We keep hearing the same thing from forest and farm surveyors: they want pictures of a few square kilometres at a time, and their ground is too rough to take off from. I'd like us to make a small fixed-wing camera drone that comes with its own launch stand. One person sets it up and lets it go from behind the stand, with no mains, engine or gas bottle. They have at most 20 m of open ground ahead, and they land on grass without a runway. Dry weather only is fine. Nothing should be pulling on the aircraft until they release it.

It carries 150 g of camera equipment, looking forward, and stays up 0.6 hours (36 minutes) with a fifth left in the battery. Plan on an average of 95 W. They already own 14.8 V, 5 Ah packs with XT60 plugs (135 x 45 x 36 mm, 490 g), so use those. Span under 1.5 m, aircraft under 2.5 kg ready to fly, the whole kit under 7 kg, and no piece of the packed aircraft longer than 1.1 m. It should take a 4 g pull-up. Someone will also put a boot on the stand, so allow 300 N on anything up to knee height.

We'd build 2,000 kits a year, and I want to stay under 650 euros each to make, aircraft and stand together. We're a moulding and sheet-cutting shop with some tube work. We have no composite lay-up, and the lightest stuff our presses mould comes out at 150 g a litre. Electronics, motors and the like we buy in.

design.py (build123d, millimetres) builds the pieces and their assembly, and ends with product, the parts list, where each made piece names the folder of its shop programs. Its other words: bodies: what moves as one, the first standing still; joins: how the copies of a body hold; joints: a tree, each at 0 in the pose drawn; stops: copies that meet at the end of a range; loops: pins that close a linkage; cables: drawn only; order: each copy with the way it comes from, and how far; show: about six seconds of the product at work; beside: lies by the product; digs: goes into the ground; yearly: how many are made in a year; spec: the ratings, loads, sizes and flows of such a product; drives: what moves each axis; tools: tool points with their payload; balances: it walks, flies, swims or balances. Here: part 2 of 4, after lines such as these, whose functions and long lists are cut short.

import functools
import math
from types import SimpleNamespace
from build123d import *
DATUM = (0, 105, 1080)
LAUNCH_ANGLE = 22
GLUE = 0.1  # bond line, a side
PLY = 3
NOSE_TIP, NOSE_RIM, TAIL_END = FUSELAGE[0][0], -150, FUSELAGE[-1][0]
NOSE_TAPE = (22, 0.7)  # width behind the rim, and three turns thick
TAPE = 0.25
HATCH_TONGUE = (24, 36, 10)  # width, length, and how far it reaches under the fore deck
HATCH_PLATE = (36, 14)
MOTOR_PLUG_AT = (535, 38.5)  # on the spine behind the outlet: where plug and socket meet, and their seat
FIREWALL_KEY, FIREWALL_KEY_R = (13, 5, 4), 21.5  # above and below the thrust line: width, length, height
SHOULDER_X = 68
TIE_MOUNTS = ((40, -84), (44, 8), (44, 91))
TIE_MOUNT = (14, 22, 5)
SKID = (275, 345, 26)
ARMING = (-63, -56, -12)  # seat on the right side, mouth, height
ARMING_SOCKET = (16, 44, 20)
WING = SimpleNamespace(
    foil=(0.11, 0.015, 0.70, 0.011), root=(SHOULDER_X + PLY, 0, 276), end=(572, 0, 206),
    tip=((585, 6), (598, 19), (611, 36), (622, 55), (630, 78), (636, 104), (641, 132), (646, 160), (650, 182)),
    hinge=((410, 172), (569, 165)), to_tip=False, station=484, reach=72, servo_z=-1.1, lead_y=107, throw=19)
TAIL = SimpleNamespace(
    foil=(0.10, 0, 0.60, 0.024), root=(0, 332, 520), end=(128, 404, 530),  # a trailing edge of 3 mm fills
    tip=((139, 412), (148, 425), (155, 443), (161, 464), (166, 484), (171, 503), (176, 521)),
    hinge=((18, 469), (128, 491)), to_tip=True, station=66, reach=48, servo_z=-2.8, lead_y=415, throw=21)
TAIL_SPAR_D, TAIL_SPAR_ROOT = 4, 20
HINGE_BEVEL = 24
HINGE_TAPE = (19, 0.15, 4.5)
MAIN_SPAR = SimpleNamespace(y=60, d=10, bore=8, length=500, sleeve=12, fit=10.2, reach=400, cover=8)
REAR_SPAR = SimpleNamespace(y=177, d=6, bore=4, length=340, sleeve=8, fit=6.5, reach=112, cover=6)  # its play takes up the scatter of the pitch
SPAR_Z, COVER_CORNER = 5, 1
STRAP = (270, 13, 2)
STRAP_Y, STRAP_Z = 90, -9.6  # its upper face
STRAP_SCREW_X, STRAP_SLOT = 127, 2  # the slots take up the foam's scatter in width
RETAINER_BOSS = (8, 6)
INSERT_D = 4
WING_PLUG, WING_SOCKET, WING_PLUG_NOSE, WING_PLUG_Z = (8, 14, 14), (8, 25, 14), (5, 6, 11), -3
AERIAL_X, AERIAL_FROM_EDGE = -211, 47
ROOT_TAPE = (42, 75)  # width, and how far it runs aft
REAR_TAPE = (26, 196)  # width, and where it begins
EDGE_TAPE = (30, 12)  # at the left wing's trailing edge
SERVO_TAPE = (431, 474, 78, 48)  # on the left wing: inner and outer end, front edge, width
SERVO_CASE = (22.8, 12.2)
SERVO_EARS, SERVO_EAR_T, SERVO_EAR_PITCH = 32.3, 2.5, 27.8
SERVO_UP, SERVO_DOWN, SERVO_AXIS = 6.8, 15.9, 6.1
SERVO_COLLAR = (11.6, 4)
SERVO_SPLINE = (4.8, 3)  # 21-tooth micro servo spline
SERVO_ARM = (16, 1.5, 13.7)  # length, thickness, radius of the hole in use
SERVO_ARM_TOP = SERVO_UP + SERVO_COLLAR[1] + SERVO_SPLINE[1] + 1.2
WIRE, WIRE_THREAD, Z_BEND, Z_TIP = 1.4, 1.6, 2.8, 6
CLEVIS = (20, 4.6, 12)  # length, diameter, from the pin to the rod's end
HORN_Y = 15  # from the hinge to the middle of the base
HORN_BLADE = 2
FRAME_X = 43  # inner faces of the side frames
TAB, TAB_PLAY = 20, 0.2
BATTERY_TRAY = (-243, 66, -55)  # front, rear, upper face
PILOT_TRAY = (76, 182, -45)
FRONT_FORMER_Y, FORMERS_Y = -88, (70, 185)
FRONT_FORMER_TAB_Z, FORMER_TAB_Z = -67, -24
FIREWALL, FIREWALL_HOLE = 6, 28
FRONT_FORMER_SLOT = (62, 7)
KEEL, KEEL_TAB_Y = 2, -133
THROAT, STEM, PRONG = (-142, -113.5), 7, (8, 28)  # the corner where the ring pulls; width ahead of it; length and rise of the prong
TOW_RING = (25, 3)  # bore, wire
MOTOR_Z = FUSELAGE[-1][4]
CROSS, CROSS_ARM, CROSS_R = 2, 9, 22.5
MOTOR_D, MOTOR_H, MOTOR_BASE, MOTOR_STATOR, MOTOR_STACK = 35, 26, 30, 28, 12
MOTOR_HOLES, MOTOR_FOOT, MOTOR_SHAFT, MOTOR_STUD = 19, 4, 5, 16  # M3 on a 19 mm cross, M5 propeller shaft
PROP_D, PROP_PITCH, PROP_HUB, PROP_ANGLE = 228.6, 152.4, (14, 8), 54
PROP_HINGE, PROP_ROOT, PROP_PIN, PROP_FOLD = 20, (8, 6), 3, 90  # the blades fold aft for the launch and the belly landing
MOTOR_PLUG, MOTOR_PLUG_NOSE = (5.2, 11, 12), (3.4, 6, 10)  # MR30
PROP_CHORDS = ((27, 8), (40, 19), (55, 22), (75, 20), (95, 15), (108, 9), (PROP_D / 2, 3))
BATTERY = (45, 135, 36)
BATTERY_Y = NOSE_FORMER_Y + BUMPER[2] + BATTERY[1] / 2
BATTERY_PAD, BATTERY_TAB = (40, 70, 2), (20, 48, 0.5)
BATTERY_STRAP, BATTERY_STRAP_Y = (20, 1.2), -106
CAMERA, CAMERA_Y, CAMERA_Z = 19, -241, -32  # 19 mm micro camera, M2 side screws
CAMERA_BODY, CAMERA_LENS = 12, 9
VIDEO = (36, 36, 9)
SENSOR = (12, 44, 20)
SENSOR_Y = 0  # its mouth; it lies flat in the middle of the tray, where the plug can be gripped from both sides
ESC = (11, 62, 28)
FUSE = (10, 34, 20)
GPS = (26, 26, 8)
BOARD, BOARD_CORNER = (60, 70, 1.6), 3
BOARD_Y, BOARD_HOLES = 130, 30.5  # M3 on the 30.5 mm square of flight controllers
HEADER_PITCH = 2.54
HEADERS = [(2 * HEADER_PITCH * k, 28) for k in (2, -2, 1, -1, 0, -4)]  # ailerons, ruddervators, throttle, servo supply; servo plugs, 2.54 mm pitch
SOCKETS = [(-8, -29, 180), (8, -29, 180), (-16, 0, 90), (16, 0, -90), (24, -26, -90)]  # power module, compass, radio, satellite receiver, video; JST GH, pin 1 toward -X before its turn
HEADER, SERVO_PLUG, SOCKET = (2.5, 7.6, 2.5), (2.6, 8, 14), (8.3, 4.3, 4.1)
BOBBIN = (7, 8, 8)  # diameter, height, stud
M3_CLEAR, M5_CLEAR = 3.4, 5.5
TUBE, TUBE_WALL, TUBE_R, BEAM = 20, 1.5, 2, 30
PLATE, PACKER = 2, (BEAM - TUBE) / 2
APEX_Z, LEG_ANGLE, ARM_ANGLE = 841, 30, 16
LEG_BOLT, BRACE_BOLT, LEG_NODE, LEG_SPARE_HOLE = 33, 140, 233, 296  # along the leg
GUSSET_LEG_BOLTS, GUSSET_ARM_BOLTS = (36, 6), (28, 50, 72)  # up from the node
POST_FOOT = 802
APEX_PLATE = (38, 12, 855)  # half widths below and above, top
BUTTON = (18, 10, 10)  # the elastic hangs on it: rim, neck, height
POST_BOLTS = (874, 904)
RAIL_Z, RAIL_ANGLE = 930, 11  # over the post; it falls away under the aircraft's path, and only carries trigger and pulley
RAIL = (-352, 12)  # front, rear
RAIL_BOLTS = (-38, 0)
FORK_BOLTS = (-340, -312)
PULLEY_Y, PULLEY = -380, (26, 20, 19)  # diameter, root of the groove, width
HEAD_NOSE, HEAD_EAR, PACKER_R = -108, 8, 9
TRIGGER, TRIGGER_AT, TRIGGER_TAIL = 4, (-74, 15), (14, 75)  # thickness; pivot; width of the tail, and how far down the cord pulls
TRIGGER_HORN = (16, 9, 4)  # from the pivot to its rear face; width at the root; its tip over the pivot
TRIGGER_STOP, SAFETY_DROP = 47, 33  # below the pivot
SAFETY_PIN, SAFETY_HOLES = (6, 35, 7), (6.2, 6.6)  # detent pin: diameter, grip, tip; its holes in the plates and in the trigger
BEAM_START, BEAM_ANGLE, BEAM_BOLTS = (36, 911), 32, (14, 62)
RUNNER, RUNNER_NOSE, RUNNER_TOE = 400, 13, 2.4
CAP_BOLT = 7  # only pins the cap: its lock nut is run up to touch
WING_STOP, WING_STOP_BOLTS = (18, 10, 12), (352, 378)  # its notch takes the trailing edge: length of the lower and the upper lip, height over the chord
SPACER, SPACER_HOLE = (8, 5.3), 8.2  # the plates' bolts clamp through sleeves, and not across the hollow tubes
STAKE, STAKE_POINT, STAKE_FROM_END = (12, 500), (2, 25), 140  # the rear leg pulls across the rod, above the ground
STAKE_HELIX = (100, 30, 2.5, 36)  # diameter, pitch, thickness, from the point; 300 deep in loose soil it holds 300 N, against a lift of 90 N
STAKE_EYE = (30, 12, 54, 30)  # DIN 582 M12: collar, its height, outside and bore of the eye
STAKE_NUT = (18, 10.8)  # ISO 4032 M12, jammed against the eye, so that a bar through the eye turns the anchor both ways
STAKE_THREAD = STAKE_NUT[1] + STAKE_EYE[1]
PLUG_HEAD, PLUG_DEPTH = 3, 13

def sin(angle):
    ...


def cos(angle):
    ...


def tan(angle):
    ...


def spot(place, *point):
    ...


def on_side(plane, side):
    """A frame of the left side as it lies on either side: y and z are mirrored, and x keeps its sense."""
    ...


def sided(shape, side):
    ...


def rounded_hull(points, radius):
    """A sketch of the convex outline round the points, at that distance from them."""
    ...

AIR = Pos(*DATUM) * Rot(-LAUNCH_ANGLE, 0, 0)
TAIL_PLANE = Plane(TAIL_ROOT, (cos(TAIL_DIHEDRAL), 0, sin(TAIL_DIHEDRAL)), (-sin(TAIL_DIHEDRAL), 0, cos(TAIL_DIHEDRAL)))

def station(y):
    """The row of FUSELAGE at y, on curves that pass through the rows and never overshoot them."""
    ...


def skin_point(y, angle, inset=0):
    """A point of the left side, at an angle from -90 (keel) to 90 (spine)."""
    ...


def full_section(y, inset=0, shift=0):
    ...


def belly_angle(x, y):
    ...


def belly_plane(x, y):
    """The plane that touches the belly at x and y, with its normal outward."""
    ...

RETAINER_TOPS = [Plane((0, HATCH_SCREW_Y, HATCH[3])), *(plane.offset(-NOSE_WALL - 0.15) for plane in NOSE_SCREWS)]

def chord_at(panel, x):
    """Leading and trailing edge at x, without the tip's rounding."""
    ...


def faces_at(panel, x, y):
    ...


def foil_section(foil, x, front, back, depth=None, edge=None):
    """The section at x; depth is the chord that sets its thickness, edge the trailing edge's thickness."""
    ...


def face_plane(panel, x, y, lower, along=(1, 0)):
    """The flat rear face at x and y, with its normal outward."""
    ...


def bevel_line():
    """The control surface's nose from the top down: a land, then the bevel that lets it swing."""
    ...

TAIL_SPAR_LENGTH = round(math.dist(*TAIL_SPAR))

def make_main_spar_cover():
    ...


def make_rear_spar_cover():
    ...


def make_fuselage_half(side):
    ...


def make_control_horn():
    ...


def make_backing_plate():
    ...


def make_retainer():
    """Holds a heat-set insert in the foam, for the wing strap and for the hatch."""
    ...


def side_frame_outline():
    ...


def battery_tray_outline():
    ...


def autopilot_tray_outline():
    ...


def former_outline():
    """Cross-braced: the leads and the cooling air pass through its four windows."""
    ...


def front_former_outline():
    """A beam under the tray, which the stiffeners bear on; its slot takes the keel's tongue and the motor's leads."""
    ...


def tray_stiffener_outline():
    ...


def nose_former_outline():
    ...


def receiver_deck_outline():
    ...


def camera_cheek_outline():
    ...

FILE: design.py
def root_rib_outline():
    _, front, back = WING.root
    with BuildSketch() as rib:
        add(Plane.YZ.to_local_coords(Face(foil_section(WING.foil, 0, front, back))))
        for spar in (MAIN_SPAR, REAR_SPAR):
            with Locations((spar.y, SPAR_Z)):
                Circle(spar.sleeve / 2 + GLUE / 2, mode=Mode.SUBTRACT)  # sets the sleeves' pitch
        with Locations((STRAP_Y, STRAP_Z - 2)):
            Rectangle(STRAP[1] + 1, 4, mode=Mode.SUBTRACT)
        with Locations((WING.lead_y, WING_PLUG_Z)):
            Rectangle(WING_PLUG[2] + 2 * GLUE, WING_PLUG[0] + 2 * GLUE, mode=Mode.SUBTRACT)
        for y, length in ((33, 28), (141, 46)):  # lightening
            with Locations((y, SPAR_Z - 1)):
                SlotOverall(length, 13, mode=Mode.SUBTRACT)
    return rib.sketch


def firewall_outline():
    with BuildSketch() as wall:
        add(Plane.XZ.offset(-TAIL_END).to_local_coords(Face(full_section(TAIL_END))))
        with Locations((0, MOTOR_Z)):
            Circle(FIREWALL_HOLE / 2, mode=Mode.SUBTRACT)
            with PolarLocations(CROSS_R, 4, 45):
                Circle(INSERT_D / 2, mode=Mode.SUBTRACT)
            with PolarLocations(FIREWALL_KEY_R - FIREWALL_KEY[2] / 2 - 2 * GLUE, 2, 90):
                Rectangle(3 * FIREWALL_KEY[2], FIREWALL_KEY[0] + 2 * GLUE, align=(Align.MIN, Align.CENTER), mode=Mode.SUBTRACT)
    return wall.sketch


def hatch_plate_outline():
    with BuildSketch() as plate:
        RectangleRounded(*HATCH_PLATE, 2)
        Circle(M3_CLEAR / 2, mode=Mode.SUBTRACT)
    return plate.sketch


def hatch_tongue_outline():
    with BuildSketch() as tongue:
        RectangleRounded(*HATCH_TONGUE[:2], 3)
    return tongue.sketch


def cut_from_sheet(outline, thickness):
    with BuildPart() as piece:
        extrude(outline, amount=thickness, dir=(0, 0, 1))
    return piece.part


def make_side_frame():
    return cut_from_sheet(side_frame_outline(), PLY)


def make_battery_tray():
    return cut_from_sheet(battery_tray_outline(), PLY)


def make_autopilot_tray():
    return cut_from_sheet(autopilot_tray_outline(), PLY)


def make_former():
    return cut_from_sheet(former_outline(), PLY)


def make_front_former():
    return cut_from_sheet(front_former_outline(), PLY)


def make_tray_stiffener():
    return cut_from_sheet(tray_stiffener_outline(), PLY)


def make_nose_former():
    return cut_from_sheet(nose_former_outline(), PLY)


def make_receiver_deck():
    return cut_from_sheet(receiver_deck_outline(), PLY)


def make_camera_cheek():
    return cut_from_sheet(camera_cheek_outline(), PLY)


def make_root_rib():
    return cut_from_sheet(root_rib_outline(), PLY)


def make_firewall():
    return cut_from_sheet(firewall_outline(), FIREWALL)


def make_hatch_plate():
    return cut_from_sheet(hatch_plate_outline(), PLY)


def make_hatch_tongue():
    return cut_from_sheet(hatch_tongue_outline(), PLY)


# ================================================================ the aircraft's metal and laminate
THROAT_R = TOW_RING[1] / 2 + 0.1
RING_SEAT = (THROAT[0] + THROAT_R, THROAT[1] + THROAT_R / tan(45 - PRONG[1] / 2))


def keel_outline(grow=0):
    """The prong rises aft: the ring hangs on it on the stand, lies in the throat while the line pulls, and is drawn off when the line trails.
    The sole is level with the flat belly. A tab in the tray and a tongue in the front former take the pull."""
    (y, z), tray, sole, belly = THROAT, BATTERY_TRAY[2] - PLY, station(0)[1], station(THROAT[0])[1]
    tip, tab = (y + PRONG[0] * cos(PRONG[1]), z + PRONG[0] * sin(PRONG[1])), (KEEL_TAB_Y - TAB / 2, KEEL_TAB_Y + TAB / 2)
    upper, lower = (FRONT_FORMER_TAB_Z + s * (FRONT_FORMER_SLOT[1] - TAB_PLAY) / 2 for s in (1, -1))
    strap, end = BATTERY_STRAP_Y - BATTERY_STRAP[0] / 2, FRONT_FORMER_Y + 2 * PLY
    with BuildSketch() as keel:
        Polygon((y - STEM, sole), (y + 3, sole), (tip[0] + 1.5, tip[1] - 2.5), tip, THROAT, (y, belly + 2), (y + 16, belly + 2), (FRONT_FORMER_Y - 4, lower), (end, lower), (end, upper),
                (strap, upper), (strap - 3, tray), (tab[1], tray), (tab[1], tray + PLY), (tab[0], tray + PLY), (tab[0], tray), (y - STEM, tray), align=None)
        fillet(keel.vertices().sort_by_distance((*THROAT, 0))[0], THROAT_R)
        fillet(keel.vertices().sort_by_distance((y - STEM, sole, 0))[0], 4)
        fillet([keel.vertices().sort_by_distance((*corner, 0))[0] for corner in (tip, (tip[0] + 1.5, tip[1] - 2.5), (y, belly + 2))], 1)
        if grow:
            offset(amount=grow)
    return keel.sketch


def make_keel_hook():
    with BuildPart() as keel:
        extrude(keel_outline(), amount=KEEL, dir=(0, 0, 1))
        with Locations((KEEL_TAB_Y, -72, 0), (KEEL_TAB_Y, -90, 0), (KEEL_TAB_Y + 19, -76, 0)):
            Hole(5)  # lightening, and keys for the glue
    return keel.part


def make_motor_cross():
    with BuildPart() as cross:
        with BuildSketch():
            for angle in (45, -45):
                SlotCenterToCenter(2 * CROSS_R, CROSS_ARM, rotation=angle)
            Circle(8)
            Circle(4, mode=Mode.SUBTRACT)
            for radius in (MOTOR_HOLES / 2, CROSS_R):
                with PolarLocations(radius, 4, 45):
                    Circle(M3_CLEAR / 2, mode=Mode.SUBTRACT)
        extrude(amount=CROSS)
    return cross.part


def make_lock_strap():
    with BuildPart() as strap:
        with BuildSketch():
            RectangleRounded(STRAP[0], STRAP[1], 3)
            with GridLocations(2 * STRAP_SCREW_X, 0, 2, 1):
                SlotCenterToCenter(STRAP_SLOT, M3_CLEAR, mode=Mode.SUBTRACT)
        extrude(amount=STRAP[2])
    return strap.part


PUSHROD_THREAD = 13


def make_pushrod(panel):
    """A Z bend through the servo's arm, and a rolled thread for the clevis."""
    with BuildPart() as rod:
        with BuildLine() as path:
            FilletPolyline((-Z_BEND, -Z_TIP), (-Z_BEND, 0), (Z_BEND, 0), (Z_BEND, panel.rod_length), radius=WIRE)
        with BuildSketch(Plane((-Z_BEND, -Z_TIP, 0), z_dir=(0, 1, 0))):
            Circle(WIRE / 2)
        sweep(path=path.line)
        with BuildSketch(Plane((Z_BEND, panel.rod_length, 0), z_dir=(0, -1, 0))):
            Circle(WIRE_THREAD / 2)
        extrude(amount=PUSHROD_THREAD)
    return rod.part


def make_aileron_pushrod():
    return make_pushrod(WING)


def make_tail_pushrod():
    return make_pushrod(TAIL)


def make_autopilot_board():
    with BuildPart() as board:
        with BuildSketch():
            RectangleRounded(BOARD[0], BOARD[1], BOARD_CORNER)
            with GridLocations(BOARD_HOLES, BOARD_HOLES, 2, 2):
                Circle(1.6, mode=Mode.SUBTRACT)
        extrude(amount=BOARD[2])
    return board.part


# ================================================================ stand
UP, DOWN = (Align.CENTER, Align.CENTER, Align.MIN), (Align.CENTER, Align.CENTER, Align.MAX)
MIDDLE = TUBE / 2  # y of the plane of legs, arms and post


RAIL_AT = Pos(0, MIDDLE, RAIL_Z) * Rot(-RAIL_ANGLE, 0, 0)


def on_rail(y, z=0):
    """Where a place along the rail and over its centre line lies over the floor, as y and z."""
    return tuple(spot(RAIL_AT, 0, y, z))[1:]


def height_under(level):
    """The height at which the aircraft's plane Z = level crosses the legs' plane."""
    return DATUM[2] + (level - (MIDDLE - DATUM[1]) * sin(LAUNCH_ANGLE)) / cos(LAUNCH_ANGLE)


def to_floor(height, size, slope):
    """The length of a sloping tube whose plug stands on the floor."""
    edge = PLUG_HEAD * 0.4
    return (height - (size / 2 - edge) * cos(slope) - edge) / sin(slope) - PLUG_HEAD + edge


LEG_PLANE = Plane((TUBE / 2, MIDDLE, APEX_Z), (-cos(LEG_ANGLE), 0, -sin(LEG_ANGLE)), (sin(LEG_ANGLE), 0, -cos(LEG_ANGLE)))
NODE = LEG_PLANE.from_local_coords((0, 0, LEG_NODE))
ARM_DIR = Vector(sin(ARM_ANGLE), 0, cos(ARM_ANGLE))
ARM_START = TUBE / 2 / sin(LEG_ANGLE + ARM_ANGLE)
ARM_PLANE = Plane(NODE + ARM_DIR * ARM_START, (cos(ARM_ANGLE), 0, -sin(ARM_ANGLE)), ARM_DIR)
RUNNER_TOP = min(faces_at(WING, 239, y)[1] for y in range(40, 70)) - 0.02  # the wing lies on its inner edge
ARM_LENGTH = (height_under(RUNNER_TOP - TUBE) - ARM_PLANE.origin.Z) / cos(ARM_ANGLE)
ARM_TOP = (AIR.inverse() * Pos(ARM_PLANE.origin + ARM_DIR * ARM_LENGTH)).position
RUNNER_DIR = Vector(-sin(RUNNER_TOE), cos(RUNNER_TOE), 0)
RUNNER_PLANE = Plane(ARM_TOP + Vector(0, 0, TUBE / 2) - RUNNER_DIR * RUNNER_NOSE, (cos(RUNNER_TOE), sin(RUNNER_TOE), 0), RUNNER_DIR)
BEAM_PLANE = Plane((0, *BEAM_START), (1, 0, 0), (0, cos(BEAM_ANGLE), -sin(BEAM_ANGLE)))
RAIL_PLANE = Plane((0, RAIL[0], 0), (1, 0, 0), (0, 1, 0))
ARM_BEVEL = math.degrees(math.atan(tan(LAUNCH_ANGLE) / cos(ARM_ANGLE)))


def tube(length, size=TUBE, start=0, mitre=0, bevel=0, across=(), through=()):
    """A square tube along Z: its first cut's mitre, its last cut's mitre and bevel, and holes (z, diameter) along X and along Y."""
    return SimpleNamespace(length=length, size=size, start=start, mitre=mitre, bevel=bevel, across=across, through=through)


def sleeved(places, start=0):
    return [(z - start, SPACER_HOLE) for z in places]


LEG = tube(to_floor(APEX_Z, TUBE, 90 - LEG_ANGLE), start=90 - LEG_ANGLE, through=sleeved([LEG_BOLT, BRACE_BOLT, *(LEG_NODE - s for s in GUSSET_LEG_BOLTS)]) + [(LEG_SPARE_HOLE, M5_CLEAR)])
LEFT_ARM, RIGHT_ARM = (tube(ARM_LENGTH, start=LEG_ANGLE + ARM_ANGLE - 90, mitre=ARM_ANGLE, bevel=-side * ARM_BEVEL, through=sleeved(GUSSET_ARM_BOLTS, ARM_START)) for side in (1, -1))
APEX_BOLT, BRACE_END = (LEG_PLANE.from_local_coords((0, 0, s)) for s in (LEG_BOLT, BRACE_BOLT))
APEX_BOLTS = [(-APEX_BOLT.X, APEX_BOLT.Z), (0, APEX_BOLT.Z), (APEX_BOLT.X, APEX_BOLT.Z), (0, APEX_Z + 1)]
POST = tube(RAIL_Z - TUBE / 2 / cos(RAIL_ANGLE) - POST_FOOT, bevel=-RAIL_ANGLE, across=sleeved(POST_BOLTS, POST_FOOT), through=sleeved([z for x, z in APEX_BOLTS if not x], POST_FOOT))
LAUNCH_RAIL = tube(RAIL[1] - RAIL[0], across=sleeved(FORK_BOLTS + RAIL_BOLTS, RAIL[0]))
REAR_LENGTH = to_floor(BEAM_START[1], BEAM, BEAM_ANGLE)
REAR_LEG = tube(REAR_LENGTH, BEAM, across=sleeved(BEAM_BOLTS), through=[(REAR_LENGTH - STAKE_FROM_END, STAKE[0] + 0.5)])
WING_RUNNER = tube(RUNNER, across=[(CAP_BOLT, M5_CLEAR), *sleeved(WING_STOP_BOLTS)])


def make_tube(t):
    with BuildPart() as piece:
        with BuildSketch(Plane.XY.offset(-t.size)):
            RectangleRounded(t.size, t.size, TUBE_R)
            RectangleRounded(t.size - 2 * TUBE_WALL, t.size - 2 * TUBE_WALL, TUBE_R - TUBE_WALL, mode=Mode.SUBTRACT)
        extrude(amount=t.length + 2 * t.size)
        split(bisect_by=Plane((0, 0, 0), z_dir=(-tan(t.start), 0, 1)), keep=Keep.TOP)
        split(bisect_by=Plane((0, 0, t.length), z_dir=(-tan(t.mitre), -tan(t.bevel), 1)), keep=Keep.BOTTOM)
        for holes, axis in ((t.across, (1, 0, 0)), (t.through, (0, 1, 0))):
            for z, d in holes:
                with Locations(Plane((0, 0, z), z_dir=axis)):
                    Cylinder(d / 2, 2 * t.size, mode=Mode.SUBTRACT)
    return piece.part


def make_leg():
    return make_tube(LEG)


def make_left_arm():
    return make_tube(LEFT_ARM)


def make_right_arm():
    return make_tube(RIGHT_ARM)


def make_post():
    return make_tube(POST)


def make_rail():
    return make_tube(LAUNCH_RAIL)


def make_rear_leg():
    return make_tube(REAR_LEG)


def make_wing_runner():
    return make_tube(WING_RUNNER)


def along(angle, distance, aside=0):
    """A place in a gusset: so far from the node at an angle from upright, and so far to the right of that line."""
    return (distance * sin(angle) + aside * cos(angle), distance * cos(angle) - aside * sin(angle))


GUSSET_BOLTS = [along(-LEG_ANGLE, s) for s in GUSSET_LEG_BOLTS] + [along(ARM_ANGLE, s) for s in GUSSET_ARM_BOLTS]
CLAMP_BOLTS = [on_rail(y) for y in RAIL_BOLTS] + [(MIDDLE, z) for z in POST_BOLTS]
STOP_BOLT = on_rail(TRIGGER_AT[0] - (TRIGGER_TAIL[0] + SPACER[0]) / 2, TRIGGER_AT[1] - TRIGGER_STOP)  # the shut trigger lies against its sleeve
SLEEVED_BOLTS = [*CLAMP_BOLTS, *(tuple(BEAM_PLANE.from_local_coords((0, 0, s)))[1:] for s in BEAM_BOLTS), STOP_BOLT]
PIVOT_BOLT, SAFETY_AT = on_rail(*TRIGGER_AT), (TRIGGER_AT[0], TRIGGER_AT[1] - SAFETY_DROP)
HEAD_Z = POST_BOLTS[1]
# the open trigger lies against the packer's round front
PACKER_REACH = (RAIL_BOLTS[0] - TRIGGER_AT[0], TRIGGER_AT[1])
TRIGGER_THROW = math.degrees(math.atan2(*PACKER_REACH) - math.asin((TRIGGER_TAIL[0] / 2 + PACKER_R) / math.hypot(*PACKER_REACH)))


def with_holes(outline, bolts, *others):
    with BuildSketch() as plate:
        add(outline)
        for places, d in ((bolts, M5_CLEAR), *others):
            for place in places:
                with Locations(place):
                    Circle(d / 2, mode=Mode.SUBTRACT)
    return plate.sketch


def gusset_outline():
    half, leg, arm = TUBE / 2, GUSSET_LEG_BOLTS[0] + 12, GUSSET_ARM_BOLTS[-1] + 10
    crotch = along(ARM_ANGLE, half / tan((LEG_ANGLE + ARM_ANGLE) / 2), -half)
    heel = half * tan((LEG_ANGLE + ARM_ANGLE) / 2)
    with BuildSketch() as gusset:
        Polygon(along(-LEG_ANGLE, -heel, -half), along(ARM_ANGLE, heel, half), along(ARM_ANGLE, arm, half), along(ARM_ANGLE, arm, -half),
                crotch, along(-LEG_ANGLE, leg, half), along(-LEG_ANGLE, leg, -half), align=None)
        fillet(gusset.vertices(), 1.5)
    return with_holes(gusset.sketch, GUSSET_BOLTS)


def apex_outline():
    low, high, top = APEX_PLATE
    r = 3
    return rounded_hull([(s * x, z - APEX_Z) for s in (1, -1) for x, z in ((low - r, POST_FOOT + r), (low - r, POST_FOOT + 8), (high - r, top - r))], r)


def apex_plate_outline():
    return with_holes(apex_outline(), [(x, z - APEX_Z) for x, z in APEX_BOLTS])


def apex_brace_outline():
    """The rear apex plate: its arms run down behind the legs, and give each a second bolt"""
    ends = [[(s * p.X, p.Z - APEX_Z) for p in (APEX_BOLT, BRACE_END)] for s in (1, -1)]
    with BuildSketch() as brace:
        add(apex_outline())
        for upper, lower in ends:
            SlotCenterPoint((Vector(upper) + Vector(lower)) / 2, lower, TUBE)
        fillet(brace.vertices().filter_by(lambda v: abs(v.Y + APEX_Z - POST_FOOT) < 0.01), 6)
    return with_holes(brace.sketch, [(x, z - APEX_Z) for x, z in APEX_BOLTS] + [lower for _, lower in ends])


def in_head(points):
    return [(y - MIDDLE, z - HEAD_Z) for y, z in points]


def head_plate_outline():
    """Its top edge is flush with the rail: the line's ring lies on both, and they strip it off the trigger's horn."""
    pivot, foot = in_head([PIVOT_BOLT, on_rail(TRIGGER_AT[0])])
    with BuildSketch() as plate:
        add(rounded_hull(in_head([*SLEEVED_BOLTS, on_rail(HEAD_NOSE)]), TUBE / 2))
        SlotCenterPoint((Vector(pivot) + Vector(foot)) / 2, pivot, 2 * HEAD_EAR)
    return with_holes(plate.sketch, [*in_head(SLEEVED_BOLTS), pivot], (in_head([on_rail(*SAFETY_AT)]), SAFETY_HOLES[0]))


def head_packer_outline():
    front, corner, foot, _ = bolts = in_head(CLAMP_BOLTS)
    with BuildSketch() as packer:
        for end in (front, foot):
            SlotCenterPoint((Vector(corner) + Vector(end)) / 2, end, 2 * PACKER_R)
    return with_holes(packer.sketch, [], (bolts, SPACER_HOLE))


def trigger_outline():
    """Drawn about its pivot, with x aft along the rail. Pulled aft with 20 N, the tail draws the horn down through the ring."""
    (width, length), (reach, root, tip), floor = TRIGGER_TAIL, TRIGGER_HORN, TUBE / 2 - TRIGGER_AT[1] - 2
    with BuildSketch() as lever:
        Polygon((0, floor), (-reach, floor), (1 - reach, tip), (-3 - reach, tip), (-reach - root, floor), (-reach - root + 2, floor - 9), (0, floor - 20), align=None)
        fillet(lever.vertices().filter_by(lambda v: v.X < 0), 1.2)
        SlotCenterPoint((0, -length / 2), (0, 0), width)
        Circle(HEAD_EAR)
    return with_holes(lever.sketch, [(0, -length)], ([(0, 0)], SPACER_HOLE), ([(0, -SAFETY_DROP)], SAFETY_HOLES[1]))


def trailing_edge_on_runner():
    """How far along the runner the wing's trailing edge meets the inner wing stop, and its thickness there."""
    s = RUNNER
    for _ in range(4):
        p = RUNNER_PLANE.from_local_coords((-TUBE / 2 - PLATE, 0, s))
        edge = chord_at(WING, p.X)[1]
        s += edge - p.Y
    return s, edge * WING.foil[3]


def wing_stop_outline():
    """Drawn along the runner, over its centre line. The notch carries the trailing edge, and keeps it down in a wind."""
    (s, thick), (lower, upper, high), chord, half = trailing_edge_on_runner(), WING_STOP, TUBE / 2 - RUNNER_TOP, TUBE / 2
    with BuildSketch() as stop:
        Polygon((s - lower, -half), (RUNNER - 2, -half), (RUNNER - 2, half), (s + 8, chord + high), (s - upper, chord + high), (s - upper, chord + high - 5),
                (s, chord + thick / 2 + 0.3), (s, chord - thick / 2), (s - lower, half), align=None)
        fillet(stop.vertices().filter_by(lambda v: abs(v.X - s) > 1), 1.5)
    return with_holes(stop.sketch, [(y, 0) for y in WING_STOP_BOLTS])


def fork_plate_outline():
    with BuildSketch() as fork:
        SlotCenterPoint(((PULLEY_Y + FORK_BOLTS[1]) / 2 - RAIL[0], 0), (PULLEY_Y - RAIL[0], 0), TUBE)
    return with_holes(fork.sketch, [(y - RAIL[0], 0) for y in (PULLEY_Y, *FORK_BOLTS)])


def make_gusset():
    return cut_from_sheet(gusset_outline(), PLATE)


def make_apex_plate():
    return cut_from_sheet(apex_plate_outline(), PLATE)


def make_apex_brace():
    return cut_from_sheet(apex_brace_outline(), PLATE)


def make_trigger():
    return cut_from_sheet(trigger_outline(), TRIGGER)


def make_wing_stop():
    return cut_from_sheet(wing_stop_outline(), PLATE)


def make_head_plate():
    return cut_from_sheet(head_plate_outline(), PLATE)


def make_head_packer():
    return cut_from_sheet(head_packer_outline(), PACKER)


def make_fork_plate():
    return cut_from_sheet(fork_plate_outline(), PLATE)


PULLEY_BORE, PULLEY_GROOVE, PULLEY_CHAMFER = 8.2, 6, 0.5


def make_pulley():
    d, root, width = PULLEY
    with BuildPart() as pulley:
        Cylinder(d / 2, width)
        Torus(root / 2 + PULLEY_GROOVE, PULLEY_GROOVE, mode=Mode.SUBTRACT)
        Hole(PULLEY_BORE / 2)
        chamfer(pulley.edges().filter_by(GeomType.CIRCLE).filter_by(lambda e: abs(abs(e.arc_center.Z) - width / 2) < 0.01), PULLEY_CHAMFER)
    return pulley.part


# ================================================================ bought: fasteners
def make_button_screw(d, length):
    """ISO 7380"""
    head, high = 1.9 * d, 0.55 * d
    with BuildPart() as screw:
        with BuildSketch(Plane.XZ):
            with BuildLine():
                Polyline((0.38 * d, high), (0, high), (0, -length), (0.38 * d, -length), (d / 2, 0.12 * d - length), (d / 2, 0), (head / 2, 0), (head / 2, 0.15 * high))
                RadiusArc((head / 2, 0.15 * high), (0.38 * d, high), -0.6 * head)
            make_face()
        revolve(axis=Axis.Z)
        with BuildSketch(Plane.XY.offset(high)):
            RegularPolygon(0.3 * d, 6, major_radius=False)
        extrude(amount=-0.6 * high, mode=Mode.SUBTRACT)
    return screw.part


def make_pan_screw(d, length, head, high, point=0.0):
    """ISO 7045, or with a point a tapping screw"""
    with BuildPart() as screw:
        Cylinder(head / 2, high, align=UP)
        fillet(screw.edges().sort_by(Axis.Z)[-1], high / 2)
        Cylinder(d / 2, length - point, align=DOWN)
        if point:
            with Locations((0, 0, point - length)):
                Cone(0.2, d / 2, point, align=DOWN)
        with Locations((0, 0, high)), PolarLocations(0, 2, angular_range=180):
            Box(head / 2, 0.5, high, mode=Mode.SUBTRACT)
    return screw.part


def make_lock_nut(d, flats, body, high):
    """ISO 10511, or the lower DIN 985"""
    with BuildPart() as nut:
        with BuildSketch():
            RegularPolygon(flats / 2, 6, major_radius=False)
        extrude(amount=body)
        with Locations((0, 0, body)):
            Cone(0.47 * flats, 0.4 * flats, high - body, align=UP)
        Hole(d / 2)
    return nut.part


def make_nut(d, flats, high):
    """ISO 4032"""
    with BuildPart() as nut:
        with BuildSketch():
            RegularPolygon(flats / 2, 6, major_radius=False)
            Circle(d / 2, mode=Mode.SUBTRACT)
        extrude(amount=high)
    return nut.part


def make_stake():
    """Hangs from its jam nut's seat: one turn of helix behind its point, and a thread at its head."""
    (d, length), (tip, point), (across, pitch, thick, start) = STAKE, STAKE_POINT, STAKE_HELIX
    with BuildPart() as stake:
        with BuildLine() as helix:
            Helix(pitch, pitch, d / 2, center=(0, 0, start - length))
        with BuildSketch(Plane.XZ):
            with Locations((d / 4, start - length)):
                Rectangle(across / 2 - d / 4, thick, align=Align.MIN)
        sweep(path=helix.line, is_frenet=True)
        with Locations((0, 0, point - length)):
            Cylinder(d / 2, length - point + STAKE_THREAD, align=UP, rotation=(0, 0, 90))
            Cone(tip / 2, d / 2, point, align=DOWN, rotation=(0, 0, 90))
    return stake.part


def make_eye_nut():
    """DIN 582"""
    collar, high, outside, bore = STAKE_EYE
    with BuildPart() as nut:
        with BuildSketch():
            Circle(collar / 2)
        extrude(amount=high, taper=8)
        with Locations(Plane.XZ.shift_origin((0, 0, outside / 2 + 0.5))):
            Torus((outside + bore) / 4, (outside - bore) / 4)
        Cylinder(STAKE[0] / 2, 1.4 * high, align=UP, mode=Mode.SUBTRACT)
    return nut.part


def make_tow_ring():
    with BuildPart() as ring:
        Torus(sum(TOW_RING) / 2, TOW_RING[1] / 2)
    return ring.part


def make_cord_button():
    rim, neck, high = BUTTON
    with BuildPart() as button:
        Cylinder(neck / 2, high, align=UP)
        with Locations((0, 0, high)):
            Cylinder(rim / 2, 2.5, align=DOWN)
        fillet(button.edges().filter_by(GeomType.CIRCLE).group_by(SortBy.RADIUS)[-1], 1)
        Hole(SPACER[1] / 2)
    return button.part


def make_sleeve(outside, bore, length, lead=0):
    with BuildPart() as sleeve:
        Cylinder(outside / 2, length, align=UP)
        if lead:
            chamfer(sleeve.edges().filter_by(GeomType.CIRCLE), lead)
        if bore:
            Hole(bore / 2)
    return sleeve.part


def make_insert(grip=0):
    with BuildPart() as insert:
        Cylinder((INSERT_D + grip) / 2, RETAINER_BOSS[1], align=DOWN)
        Hole(1.5)
    return insert.part


def make_tube_plug(size, dome=0):
    inside = size - 2 * TUBE_WALL
    with BuildPart() as plug:
        with BuildSketch():
            RectangleRounded(size, size, dome or 3)
        extrude(amount=dome + 1 if dome else PLUG_HEAD)
        fillet(plug.faces().sort_by(Axis.Z)[-1].edges(), dome - 0.5 if dome else PLUG_HEAD * 0.4)
        with BuildSketch():
            RectangleRounded(inside - 2.4, inside - 2.4, 1.5)
            RectangleRounded(inside - 5, inside - 5, 0.5, mode=Mode.SUBTRACT)
        extrude(amount=-PLUG_DEPTH)
        with BuildSketch(*[Plane.XY.offset(-z) for z in (2, 4.5, 10.5, 13)]):
            RectangleRounded(inside + 0.06, inside + 0.06, 1)
            RectangleRounded(inside - 4, inside - 4, 1, mode=Mode.SUBTRACT)
        extrude(amount=0.9)
        if dome:
            with Locations(Plane((0, 0, -CAP_BOLT), z_dir=(1, 0, 0))):
                Cylinder(M5_CLEAR / 2, size, mode=Mode.SUBTRACT)
    return plug.part


PIN_SHOULDER, PIN_TAB, PIN_EYE, PIN_RING, PIN_BALL = (10, 2), (3.5, 8), 7.25, (25, 1.5), (2.5, 0.08)


def make_safety_pin():
    """A sprung ball behind its tip stands 0.5 proud beyond the far plate and keeps it in."""
    (d, grip, tip), (ball, proud) = SAFETY_PIN, PIN_BALL
    with BuildPart() as safety:
        Cylinder(d / 2, PIN_SHOULDER[1] + PIN_TAB[1], align=UP)
        fillet(safety.edges().sort_by(Axis.Z)[-1], 0.8)
        with Locations((0, 0, PIN_SHOULDER[1])), GridLocations(PIN_TAB[0] + d, 0, 2, 1):
            Box(d, 2 * d, PIN_TAB[1], align=UP, mode=Mode.SUBTRACT)
        with Locations(Plane((0, 0, PIN_EYE), z_dir=(1, 0, 0))):
            Cylinder(1.25, 2 * d, mode=Mode.SUBTRACT)
        Cylinder(PIN_SHOULDER[0] / 2, PIN_SHOULDER[1], align=UP)
        Cylinder(d / 2, grip + tip, align=DOWN)
        chamfer(safety.edges().sort_by(Axis.Z)[0], 0.15 * d)
        with Locations((d / 2 + proud - ball / 2, 0, -grip - ball / 2)):
            Sphere(ball / 2)
    return safety.part


def make_safety_ring():
    outside, wire = PIN_RING
    with BuildPart() as ring:
        with Locations(Location((0, 0, PIN_EYE + (outside - wire) / 2), (90, 0, 0))):
            Torus((outside - wire) / 2, wire / 2)
    return ring.part


# ================================================================ bought: servos, motor, propeller
def make_servo_case():
    length, width = SERVO_CASE
    mid = SERVO_AXIS - length / 2
    with BuildPart() as case:
        with Locations((mid, 0, (SERVO_UP - SERVO_DOWN) / 2)):
            Box(length, width, SERVO_UP + SERVO_DOWN)
        fillet(case.edges().filter_by(Axis.Z), 0.6)
        with BuildSketch(Plane.XY.offset(3.6), Plane.XY.offset(-10.2)):  # seams of lid and floor
            with Locations((mid, 0)):
                Rectangle(length + 1, width + 1)
                Rectangle(length - 0.5, width - 0.5, mode=Mode.SUBTRACT)
        extrude(amount=0.25, mode=Mode.SUBTRACT)
        with BuildSketch():
            with Locations((mid, 0)):
                RectangleRounded(SERVO_EARS, width, 1)
                with GridLocations(SERVO_EAR_PITCH, 0, 2, 1):
                    Circle(1, mode=Mode.SUBTRACT)
        extrude(amount=SERVO_EAR_T)
        with BuildSketch(Plane.XY.offset(SERVO_UP)):
            Circle(SERVO_COLLAR[0] / 2)
            with Locations((-6.6, 0)):
                Circle(2.8)
        extrude(amount=SERVO_COLLAR[1])
        with Locations((0, 0, SERVO_UP + SERVO_COLLAR[1])):
            Hole(SERVO_SPLINE[0] / 2 + 0.05, 4)
    return case.part


def make_servo_output():
    top = SERVO_UP + SERVO_COLLAR[1] + SERVO_SPLINE[1]
    with BuildPart() as output:
        with Locations((0, 0, top)):
            Cylinder(SERVO_SPLINE[0] / 2, SERVO_SPLINE[1] + 3.95, align=DOWN)
            Hole(1, SERVO_SPLINE[1] + 1)
    return output.part


def make_servo_arm():
    length, thick, eye = SERVO_ARM
    low = SERVO_UP + SERVO_COLLAR[1] + 0.5
    with BuildPart() as arm:
        with Locations((0, 0, low)):
            Cylinder(SERVO_SPLINE[0] / 2 + 1.2, SERVO_ARM_TOP - low, align=UP)
        with BuildSketch(Plane.XY.offset(SERVO_ARM_TOP)):
            Polygon((-2.8, 0), (2.8, 0), (length - eye, eye), (eye - length, eye), align=None)
            with Locations((0, eye)):
                Circle(length - eye)
                Circle(WIRE / 2 + 0.06, mode=Mode.SUBTRACT)  # opened for the pushrod
            with Locations((0, 8.6), (0, 11.1)):
                Circle(0.5, mode=Mode.SUBTRACT)
        extrude(amount=-thick)
        with Locations((0, 0, low)):
            Cylinder(SERVO_SPLINE[0] / 2 + 0.02, SERVO_SPLINE[1] - 0.5, align=UP, mode=Mode.SUBTRACT)
        with Locations((0, 0, SERVO_ARM_TOP)):
            Cylinder(1.8, 1, align=UP)  # its screw's head
    return arm.part


def make_clevis():
    length, d, rod = CLEVIS
    with BuildPart() as clevis:
        with BuildSketch(Plane.XZ.offset(length)):
            Circle(d / 2 - 0.3)
        extrude(amount=rod - 2 - length)
        with BuildSketch(Plane.YZ):
            SlotCenterPoint(((2 - rod) / 2, 0), (0, 0), d)
        extrude(amount=d / 2, both=True)
        with BuildSketch():
            with Locations((0, 3 - rod)):
                Rectangle(HORN_BLADE + 0.3, 2 * rod, align=(Align.CENTER, Align.MIN))
        extrude(amount=d, both=True, mode=Mode.SUBTRACT)
        with BuildSketch(Plane.YZ):
            Circle(WIRE / 2)
        extrude(amount=d / 2, both=True)
        with BuildSketch(Plane.XZ.offset(length)):
            Circle(WIRE_THREAD / 2)
        extrude(amount=rod - 1 - length, mode=Mode.SUBTRACT)
    return clevis.part


def make_motor_base():
    with BuildPart() as base:
        with BuildSketch():
            Circle(MOTOR_BASE / 2)
            with PolarLocations(MOTOR_BASE / 2, 4, 45):
                Circle(MOTOR_BASE * 0.17, mode=Mode.SUBTRACT)
            with PolarLocations(MOTOR_HOLES / 2, 4):
                Circle(1.5, mode=Mode.SUBTRACT)
        extrude(amount=MOTOR_FOOT)
        Cylinder(MOTOR_STATOR * 0.2, MOTOR_H - 3, align=UP)  # the tube of the two ball bearings
        Hole(MOTOR_STATOR * 0.1 + 0.05)
    return base.part

def make_motor_windings():
    with BuildPart() as stator:
        with Locations((0, 0, (MOTOR_FOOT + MOTOR_H - 2.6) / 2 + 0.2)):
            Cylinder(MOTOR_STATOR / 2, MOTOR_STACK)
            Cylinder(MOTOR_STATOR / 2 - 1, MOTOR_H - 4.4 - MOTOR_FOOT)
            Cylinder(MOTOR_STATOR * 0.2, MOTOR_H, mode=Mode.SUBTRACT)
            with PolarLocations(MOTOR_STATOR * 0.42, 12):
                Box(MOTOR_STATOR * 0.3, MOTOR_STATOR * 0.04, MOTOR_H, mode=Mode.SUBTRACT)
    return stator.part


def make_motor_bell():
    seat = 14
    with BuildPart() as bell:
        with BuildSketch(Plane.XY.offset(MOTOR_FOOT + 0.5)):
            Circle(MOTOR_D / 2)
            Circle(MOTOR_STATOR / 2 + 0.25, mode=Mode.SUBTRACT)
        extrude(amount=MOTOR_H - MOTOR_FOOT - 1.5)
        with BuildSketch(Plane.XY.offset(MOTOR_H - 2.5)):
            Circle(MOTOR_D / 2)
            with PolarLocations((seat + MOTOR_STATOR) / 4 + 0.3, 6, 30):
                RectangleRounded(6.5, 6, 1.2, mode=Mode.SUBTRACT)
        extrude(amount=1.5)
        chamfer(bell.edges().group_by(Axis.Z)[-1].sort_by(SortBy.LENGTH)[-1], 0.6)
        with Locations((0, 0, MOTOR_H)):
            Cylinder(seat / 2, 2.5, align=DOWN)
            Cylinder(MOTOR_STATOR * 0.1, MOTOR_H - 0.5, align=DOWN)
            Cylinder(MOTOR_SHAFT / 2, MOTOR_STUD, align=UP)
        chamfer(bell.edges().group_by(Axis.Z)[-1], 0.5)
    return bell.part


def make_propeller():
    """The yoke: its slots' floors stop the open blades, and their ends the folded ones."""
    (width, high), (root, thick) = PROP_HUB, PROP_ROOT
    with BuildPart() as yoke:
        with BuildSketch():
            RectangleRounded(2 * PROP_HINGE + high, width, 2)
        extrude(amount=high)
        with BuildSketch(Plane.XY.offset((high - thick) / 2)):
            with PolarLocations(PROP_HINGE - thick / 2, 2):
                Rectangle(width, root + 0.2, align=(Align.MIN, Align.CENTER))
        extrude(amount=high, mode=Mode.SUBTRACT)
        with Locations(*[Plane((s * PROP_HINGE, 0, high / 2), z_dir=(0, 1, 0)) for s in (1, -1)]):
            Cylinder(PROP_PIN / 2, width + 2)
        Hole(MOTOR_SHAFT / 2 + 0.02)
    return yoke.part


def make_propeller_blade():
    """Drawn from its hinge."""
    root, thick = PROP_ROOT
    with BuildPart() as blade:
        for r, chord in PROP_CHORDS:
            pitch = min(math.degrees(math.atan(PROP_PITCH / (2 * math.pi * r))), 30 + r / 3)
            with BuildSketch(Plane((r - PROP_HINGE, 0, 0), (0, cos(pitch), -sin(pitch)), (1, 0, 0))):
                Ellipse(chord / 2, 0.4 + 1.6 * (1 - 2 * r / PROP_D))
        loft()
        with BuildSketch(Plane.XZ):
            SlotCenterPoint((thick / 2, 0), (0, 0), thick - 0.06)
            Circle(PROP_PIN / 2 + 0.05, mode=Mode.SUBTRACT)
        extrude(amount=root / 2, both=True)
    return blade.part


# ================================================================ bought: electrics, straps and tapes
def make_block(size, radius=1.5):
    """A sleeved or cased unit, standing on z = 0."""
    with BuildPart() as block:
        Box(*size, align=UP)
        fillet(block.edges(), min(radius, size[2] / 3))
    return block.part


def make_film(length, width, thickness):
    with BuildPart() as film:
        Box(length, width, thickness, align=UP)
    return film.part


def make_camera():
    """Looks along -Y."""
    with BuildPart() as camera:
        Box(CAMERA, CAMERA_BODY, CAMERA)
        fillet(camera.edges().filter_by(Axis.Y), 2)
        with BuildSketch(Plane.XZ.offset(CAMERA_BODY / 2)):
            Circle(7)
        extrude(amount=CAMERA_LENS)
        with Locations(Plane.XZ.offset(CAMERA_BODY / 2 + CAMERA_LENS)):
            Hole(5, 1)
        with Locations(Plane.YZ.offset(CAMERA / 2), Plane.YZ.offset(-CAMERA / 2).reverse()):
            Hole(1, 4)
    return camera.part


def make_video_transmitter():
    with BuildPart() as unit:
        Box(*VIDEO, align=UP)
        fillet(unit.edges().filter_by(Axis.Z), 2)
        with Locations((0, 0, VIDEO[2])), GridLocations(4, 0, 7, 1):
            Box(2, VIDEO[1], 6, mode=Mode.SUBTRACT)  # cooling fins
    return unit.part


def make_satellite_receiver():
    with BuildPart() as unit:
        Box(GPS[0], GPS[1], GPS[2] / 2, align=UP)
        with Locations((0, 0, GPS[2] / 2)):
            Box(GPS[0] - 3, GPS[1] - 3, GPS[2] / 2, align=UP)  # ceramic patch
    return unit.part


def make_strap(band, across, high):
    """A closed band round a unit and the tray under it, about their middle."""
    width, thick = band
    with BuildPart() as strap:
        with BuildSketch(Plane.XZ):
            RectangleRounded(across + 2 * thick, PLY + high + 2 * thick, thick + 0.5)
            RectangleRounded(across, PLY + high, 0.5, mode=Mode.SUBTRACT)
        extrude(amount=width / 2, both=True)
    return strap.part


def make_bobbin():
    d, high, stud = BOBBIN
    with BuildPart() as bobbin:
        Cylinder(d / 2, high, align=UP)
        Cylinder(1.5, stud, align=DOWN)
        with Locations((0, 0, high)):
            Hole(1.5, 5.5)
    return bobbin.part


CONTACT_GRIP = 0.04
XT60 = (8.2, 7, 15.6)  # the plug's nose in its socket


def keyed_nose(nose, grip=0):
    """Two corners are cut off, so that it goes in one way round."""
    with BuildSketch(Plane.XZ) as outline:
        Rectangle(nose[0] - grip, nose[2] - grip)
        chamfer(outline.vertices().group_by(Axis.Y)[-1], nose[0] / 4)
    return outline.sketch


def make_socket(size, nose):
    """Its mouth lies at y = 0 and faces -Y."""
    with BuildPart() as socket:
        Box(*size, align=(Align.CENTER, Align.MIN, Align.CENTER))
        fillet(socket.edges().filter_by(Axis.Y), size[0] / 8)
        extrude(keyed_nose(nose, CONTACT_GRIP), amount=nose[1], dir=(0, 1, 0), mode=Mode.SUBTRACT)
    return socket.part


def make_plug(size, nose):
    with BuildPart() as plug:
        Box(*size, align=(Align.CENTER, Align.MAX, Align.CENTER))
        fillet(plug.edges().filter_by(Axis.Y), size[0] / 8)
        extrude(keyed_nose(nose), amount=nose[1], dir=(0, 1, 0))
        chamfer(plug.edges().group_by(Axis.Y)[-1], nose[0] / 7)
    return plug.part


def header_pins(grip=0):
    with BuildSketch() as pins:
        with GridLocations(0, HEADER_PITCH, 1, 3):
            Rectangle(0.64 - grip, 0.64 - grip)
    return pins.sketch


def make_servo_header():
    with BuildPart() as header:
        Box(*HEADER, align=UP)
        extrude(header_pins(), amount=HEADER[2] + 6)
    return header.part


def make_servo_plug():
    with BuildPart() as plug:
        Box(*SERVO_PLUG, align=UP)
        chamfer(plug.edges().filter_by(Axis.Z).group_by(Axis.X)[0], 0.6)
        extrude(header_pins(CONTACT_GRIP), amount=7, mode=Mode.SUBTRACT)
    return plug.part


SIGNAL_PLUG = (SOCKET[0] - 2, SOCKET[1] - 1.3, 5.7)


def make_signal_socket():
    with BuildPart() as socket:
        Box(*SOCKET, align=UP)
        with Locations((0, 0, 1)):
            Box(SIGNAL_PLUG[0] - CONTACT_GRIP, SIGNAL_PLUG[1] - CONTACT_GRIP, SIGNAL_PLUG[2], align=UP, mode=Mode.SUBTRACT)
    return socket.part


def make_tie_mount():
    width, length, high = TIE_MOUNT
    with BuildPart() as mount:
        with BuildSketch():
            RectangleRounded(width, length, 2.5)
            RectangleRounded(width - 5, 7, 1, mode=Mode.SUBTRACT)
        extrude(amount=1.6)
        with BuildSketch(Plane.YZ.offset(width / 2 - 5)):
            Trapezoid(length - 6, high, 65, align=(Align.CENTER, Align.MIN))
            Rectangle(6, high - 1.2, align=(Align.CENTER, Align.MIN), mode=Mode.SUBTRACT)
        extrude(amount=5)
    return mount.part


def make_nose_tape():
    width, thick = NOSE_TAPE
    stations = (NOSE_RIM - 3, NOSE_RIM + 8, NOSE_RIM + width)
    with BuildPart() as tape:
        add(Solid.make_loft([full_section(y, -thick - 0.1) for y in stations]))
        add(Solid.make_loft([full_section(y, -0.1) for y in (stations[0] - 1, stations[1], stations[2] + 1)]), mode=Mode.SUBTRACT)
        with Locations((0, THROAT[0] - STEM / 2 + 1, station(THROAT[0])[1])):
            Box(KEEL + 1, STEM + 3, 12, mode=Mode.SUBTRACT)  # slit for the hook
    return tape.part


def make_hinge_tape(panel):
    """Two strips, drawn as one: the upper lies across the gap, and the lower is folded up into it and stuck to the upper and to both faces."""
    (width, thick, depth), (_, (face, land), _) = HINGE_TAPE, bevel_line()
    top, foot = face * tan(panel.tape_slope), face + (depth + land) * tan(HINGE_BEVEL)
    with BuildPart() as tape:
        with BuildSketch(Plane.YZ):
            Rectangle(width, thick, rotation=-panel.tape_slope, align=(Align.CENTER, Align.MIN))
            Polygon((-face, top + thick / 2), (-face, -depth), (thick - face, -depth), (thick - face, top + thick / 2), align=None)
            Polygon((face, thick / 2 - top), (face - thick, thick / 2 - top), (face - thick, land), (foot - thick, -depth), (foot, -depth), (face, land), align=None)
        extrude(amount=panel.tape_length / 2, both=True)
    return tape.part


def film_section(points, normals):
    inner, outer = ([p + n * t for p, n in zip(points, normals)] for t in (0.04, 0.04 + TAPE))
    curves = [Edge.make_spline(row, parameters=list(range(len(row)))) for row in (inner, outer)]
    return Wire([curves[0], Edge.make_line(inner[-1], outer[-1]), curves[1], Edge.make_line(outer[0], inner[0])])


def make_root_tape(side):
    """Cloth tape round the leading edge, at the wing's root."""
    sections = []
    for x in (WING.root[0], WING.root[0] + ROOT_TAPE[0]):
        front, back = chord_at(WING, x)
        nose = foil_section(WING.foil, x, front, back).edges().sort_by(SortBy.LENGTH)[-1]
        run = [t for t in (k / 120 for k in range(121)) if (nose @ t).Y < ROOT_TAPE[1]] if not sections else run
        normals = [(nose % t).cross(Vector(1, 0, 0)) for t in run]
        sense = 1 if normals[len(run) // 2].Y < 0 else -1
        sections.append(film_section([nose @ t for t in run], [n * sense for n in normals]))
    with BuildPart() as tape:
        add(sided(Solid.make_loft(sections, ruled=True), side))
    return tape.part


def make_servo_tape():
    inner, outer, front, width = SERVO_TAPE
    rows = [[Vector(x, y, faces_at(WING, x, y)[1]) for y in range(front, front + width + 1, width // 6)] for x in (inner, outer)]
    with BuildPart() as tape:
        add(Solid.make_loft([film_section(row, [Vector(0, 0, -1)] * len(row)) for row in rows], ruled=True))
    return tape.part


def make_belly_skid():
    front, back, half = SKID
    sections = []
    for y in (front, (front + back) / 2, back):
        edge = belly_angle(half, y)
        left = [skin_point(y, -90 + (edge + 90) * k / 4, -0.05) for k in range(5)]
        points = [Vector(-p.X, p.Y, p.Z) for p in left[:0:-1]] + left
        sections.append(film_section(points, [Vector(0, 0, -2.4)] * len(points)))
    with BuildPart() as skid:
        add(Solid.make_loft(sections))
    return skid.part


# ================================================================ where the pieces lie
SIDES = (1, -1)  # the aircraft's left, then its right
CONTROLS = [SimpleNamespace(name=f"{hand} {name}", panel=panel, side=side, base=AIR * on_side(base, side).location)
            for name, panel, base in (("aileron", WING, Plane.XY), ("ruddervator", TAIL, TAIL_PLANE)) for hand, side in zip(("left", "right"), SIDES)]
for c in CONTROLS:
    c.hinge = c.base * on_side(c.panel.frame, c.side).location
    c.servo = c.hinge * Plane((c.side * c.panel.servo.X, c.panel.servo.Y, c.panel.servo.Z), (0, -1, 0), (c.side, 0, 0)).location
    c.arm = c.servo * Rot(0, 0, 90 - 90 * c.side)
    c.rod = c.hinge * Pos(c.panel.arm_eye + Vector(-c.side * Z_BEND, 0, 0)) * Rot(c.panel.rod_angle, 0, 0) * Rot(0, 90 - 90 * c.side, 0)
    c.clevis = c.hinge * Pos(c.panel.horn_eye) * Rot(c.panel.rod_angle, 0, 0)
    c.horn = c.hinge * Pos(0, HORN_Y, c.panel.pad_z)
    c.tape = c.hinge * Pos(c.side * sum(c.panel.ends) / 2, 0, 0)
AILERONS, RUDDERVATORS = CONTROLS[:2], CONTROLS[2:]


def sideways(x, y=0, z=0):
    """A flat piece that lies in a plane YZ, with its underside at x."""
    return Plane((x, y, z), (0, 1, 0), (1, 0, 0)).location


def crosswise(y, x=0, z=0):
    """A flat piece that lies in a plane XZ, with its underside at y and its top ahead of it."""
    return Plane((x, y, z), (1, 0, 0), (0, -1, 0)).location


def outward(side, x, y, z):
    return Plane((side * x, y, z), (0, 1, 0), (side, 0, 0)).location


def turned(side):
    """The stand's right half is its left half, turned about the post."""
    return Pos(0, MIDDLE, 0) * Rot(0, 0, 90 - 90 * side) * Pos(0, -MIDDLE, 0)


FLIP = Rot(180, 0, 0)
CROSS_AT = AIR * Plane((0, TAIL_END + FIREWALL, MOTOR_Z), (1, 0, 0), (0, 1, 0)).location
MOTOR_AT = CROSS_AT * Pos(0, 0, CROSS) * Rot(0, 0, 45)
PROP_AT = MOTOR_AT * Pos(0, 0, MOTOR_H) * Rot(0, 0, -45 - PROP_ANGLE)
BLADES = [PROP_AT * Rot(0, 0, turn) * Pos(PROP_HINGE, 0, PROP_HUB[1] / 2) for turn in (0, 180)]
CROSS_HOLES = [CROSS_AT * Rot(0, 0, 45 + 90 * k) for k in range(4)]
MOTOR_PLUG_Z = MOTOR_PLUG_AT[1] + MOTOR_PLUG[0] / 2
MOTOR_PLUG_PLACE = AIR * Plane((0, MOTOR_PLUG_AT[0], MOTOR_PLUG_Z), (0, 0, 1), (1, 0, 0)).location
WING_PLUG_PLACES = [AIR * Plane((side * SHOULDER_X, WING.lead_y, WING_PLUG_Z), (0, 0, -side), (0, 1, 0)).location for side in SIDES]
BOARD_Z = PILOT_TRAY[2] + BOBBIN[1]
BOARD_POSTS = [AIR * Pos(i * BOARD_HOLES / 2, BOARD_Y + j * BOARD_HOLES / 2, PILOT_TRAY[2]) for i in SIDES for j in SIDES]
BOARD_TOP = AIR * Pos(0, BOARD_Y, BOARD_Z + BOARD[2])
HEADER_PLACES = [BOARD_TOP * Pos(x, y, 0) for x, y in HEADERS]
SOCKET_PLACES = [BOARD_TOP * Pos(x, y, 0) * Rot(0, 0, turn) for x, y, turn in SOCKETS]
RETAINERS = [AIR * Pos(side * STRAP_SCREW_X, STRAP_Y, STRAP_Z) for side in SIDES] + [AIR * top.offset(-RETAINER_BOSS[1]).location for top in RETAINER_TOPS]
BATTERY_Z = BATTERY_TRAY[2] + BATTERY_PAD[2]
BATTERY_PLUG, BATTERY_REAR = (9, 16, 16), BATTERY_Y + BATTERY[1] / 2
SENSOR_Z = BATTERY_TRAY[2] + SENSOR[0] / 2
SENSOR_PLACE = AIR * Pos(0, SENSOR_Y, SENSOR_Z) * Rot(0, 90, 0)
ARMING_PLACE = AIR * Pos(ARMING[0] - ARMING_SOCKET[0] / 2, *ARMING[1:])
ESC_X = ESC[0] / 2 - FRAME_X
FUSE_X = FUSE[0] / 2 - FRAME_X
EDGE_SWEEP = (WING.end[2] - WING.root[2]) / (WING.end[0] - WING.root[0])
AERIAL_PLACE = AIR * on_side(face_plane(WING, -AERIAL_X, chord_at(WING, -AERIAL_X)[1] - AERIAL_FROM_EDGE, 1, (1, EDGE_SWEEP)), -1).location
REAR_TAPE_X, REAR_TAPE_LENGTH = WING.root[0] + REAR_TAPE[0] / 2 - PLY, chord_at(WING, WING.root[0] + REAR_TAPE[0])[1] - REAR_TAPE[1]
REAR_TAPE_PLACE = AIR * on_side(face_plane(WING, REAR_TAPE_X, REAR_TAPE[1] + REAR_TAPE_LENGTH / 2, 1), -1).location * Pos(0, 0, 0.03)
EDGE_TAPE_X = WING.root[0] + EDGE_TAPE[0] / 2
EDGE_TAPE_PLACE = AIR * face_plane(WING, EDGE_TAPE_X, chord_at(WING, EDGE_TAPE_X)[1] - EDGE_TAPE[1] / 2, 1, (1, EDGE_SWEEP)).location * Pos(0, 0, 0.03)
MOUNT_PLACES = [AIR * on_side(belly_plane(*at).offset(-0.8), side).location for at in TIE_MOUNTS for side in SIDES]
RUNNERS = [AIR * on_side(RUNNER_PLANE, side).location for side in SIDES]
# the inner and the outer stop of each runner
WING_STOPS = [runner * Plane((s * side * (TUBE + PLATE) / 2 - PLATE / 2, 0, 0), (0, 0, 1), (1, 0, 0)).location for runner, side in zip(RUNNERS, SIDES) for s in (-1, 1)]
TRIGGER_PLACE = RAIL_AT * sideways(-(TUBE + PACKER + TRIGGER) / 2, *TRIGGER_AT)
PIN_PLACE = RAIL_AT * outward(-1, BEAM / 2 + PLATE, *SAFETY_AT)
PULLEY_PLACE = RAIL_AT * sideways(0, PULLEY_Y)
RING_R, HOOK_SEAT = sum(TOW_RING) / 2, spot(AIR, 0, *RING_SEAT)
# one ring hangs on the hook, and the other lies round the trigger's horn
RINGS = [crosswise(HOOK_SEAT.Y, 0, HOOK_SEAT.Z - RING_R - 0.05),
         RAIL_AT * Pos(-(TUBE + PACKER) / 2, TRIGGER_AT[0] - TRIGGER_HORN[0] + TOW_RING[1] - RING_R, (TUBE + TOW_RING[1]) / 2)]
STAKE_SEAT = BEAM_PLANE.location * crosswise(-BEAM / 2, 0, REAR_LENGTH - STAKE_FROM_END)
STAKE_DRIVE = STAKE[1] - (STAKE_SEAT.position.Z - STAKE_POINT[0] / 2 * sin(BEAM_ANGLE)) / cos(BEAM_ANGLE)
STAKE_LEAN = math.degrees(math.atan((STAKE_HELIX[0] - STAKE_EYE[0]) / 2 / (STAKE[1] + STAKE_NUT[1] - STAKE_HELIX[3] - 0.75 * STAKE_HELIX[1] - STAKE_HELIX[2])))
STAKE_LIFT = STAKE[1] - STAKE_DRIVE - BEAM - sum(STAKE_HELIX[1:])  # until its helix meets the leg
COIL_AT = (330, 260)
STAKES = [STAKE_SEAT * Pos(0, 0, STAKE_DRIVE), Pos(*COIL_AT, STAKE_EYE[0] / 2 * cos(STAKE_LEAN)) * Rot(90 + STAKE_LEAN, 0, 0) * Pos(0, 0, -STAKE_NUT[1])]
STAKE_EYES = [place * Pos(0, 0, STAKE_NUT[1]) for place in STAKES]


def bolts(places, between, front=PLATE, back=PLATE):
    """Each bolt's place is under its head; then come what lies in front, its sleeve, what lies behind, and its nut."""
    return [SimpleNamespace(place=place, sleeve_at=place * Pos(0, 0, -front - between), nut_at=place * Pos(0, 0, -front - between - back) * FLIP) for place in places]


APEX_SET = bolts([crosswise(-PLATE, x, z) for x, z in APEX_BOLTS[:-1]], TUBE) + bolts([crosswise(0, side * BRACE_END.X, BRACE_END.Z) for side in SIDES], TUBE, 0)
BUTTON_SET = bolts([crosswise(-PLATE - BUTTON[2], *APEX_BOLTS[-1])], TUBE, PLATE + BUTTON[2])
GUSSET_SETS = [bolts([crosswise(-PLATE, side * (NODE.X + x), NODE.Z + z) for x, z in GUSSET_BOLTS], TUBE) for side in SIDES]
STOP_SETS = [bolts([runner * outward(side, TUBE / 2 + PLATE, 0, s) for s in WING_STOP_BOLTS], TUBE) for runner, side in zip(RUNNERS, SIDES)]
CAP_SETS = [bolts([runner * outward(-side, TUBE / 2, 0, CAP_BOLT)], TUBE, 0, 0) for runner, side in zip(RUNNERS, SIDES)]
FORK_SET, PULLEY_SET = (bolts([RAIL_AT * outward(-1, TUBE / 2 + PLATE, y, 0) for y in places], TUBE) for places in (FORK_BOLTS, [PULLEY_Y]))
HEAD_SET, PIVOT_SET = (bolts([outward(1, BEAM / 2 + PLATE, y, z) for y, z in places], BEAM) for places in (SLEEVED_BOLTS, [PIVOT_BOLT]))
TUBE_SLEEVED = sum([APEX_SET, *GUSSET_SETS, *STOP_SETS, FORK_SET, BUTTON_SET], [])
SHORT_BOLTS, LONG_BOLTS = sum([TUBE_SLEEVED[:-1], PULLEY_SET, *CAP_SETS], []), HEAD_SET + PIVOT_SET + BUTTON_SET

if __name__ == "__main__":
    fuselage_halves = {side: make_fuselage_half(side) for side in SIDES}
    side_frame, former, cheek, rib = make_side_frame(), make_former(), make_camera_cheek(), make_root_rib()
    main_cover, rear_cover, retainer, insert = make_main_spar_cover(), make_rear_spar_cover(), make_retainer(), make_insert()
    wood_insert, stiffener, blade = make_insert(0.08), make_tray_stiffener(), make_propeller_blade()
    wing_plug, wing_socket = make_plug(WING_PLUG, WING_PLUG_NOSE), make_socket(WING_SOCKET, WING_PLUG_NOSE)
    main_sleeve, rear_sleeve = (make_sleeve(spar.sleeve, spar.fit, spar.reach) for spar in (MAIN_SPAR, REAR_SPAR))
    tail_spar = make_sleeve(TAIL_SPAR_D, 2.5, TAIL_SPAR_LENGTH + TAIL_SPAR_ROOT)
    servo_case, servo_output, servo_arm, clevis = make_servo_case(), make_servo_output(), make_servo_arm(), make_clevis()
    horn, backing, horn_screw = make_control_horn(), make_backing_plate(), make_pan_screw(2.2, 9.5, 4.2, 1.8, 1.8)
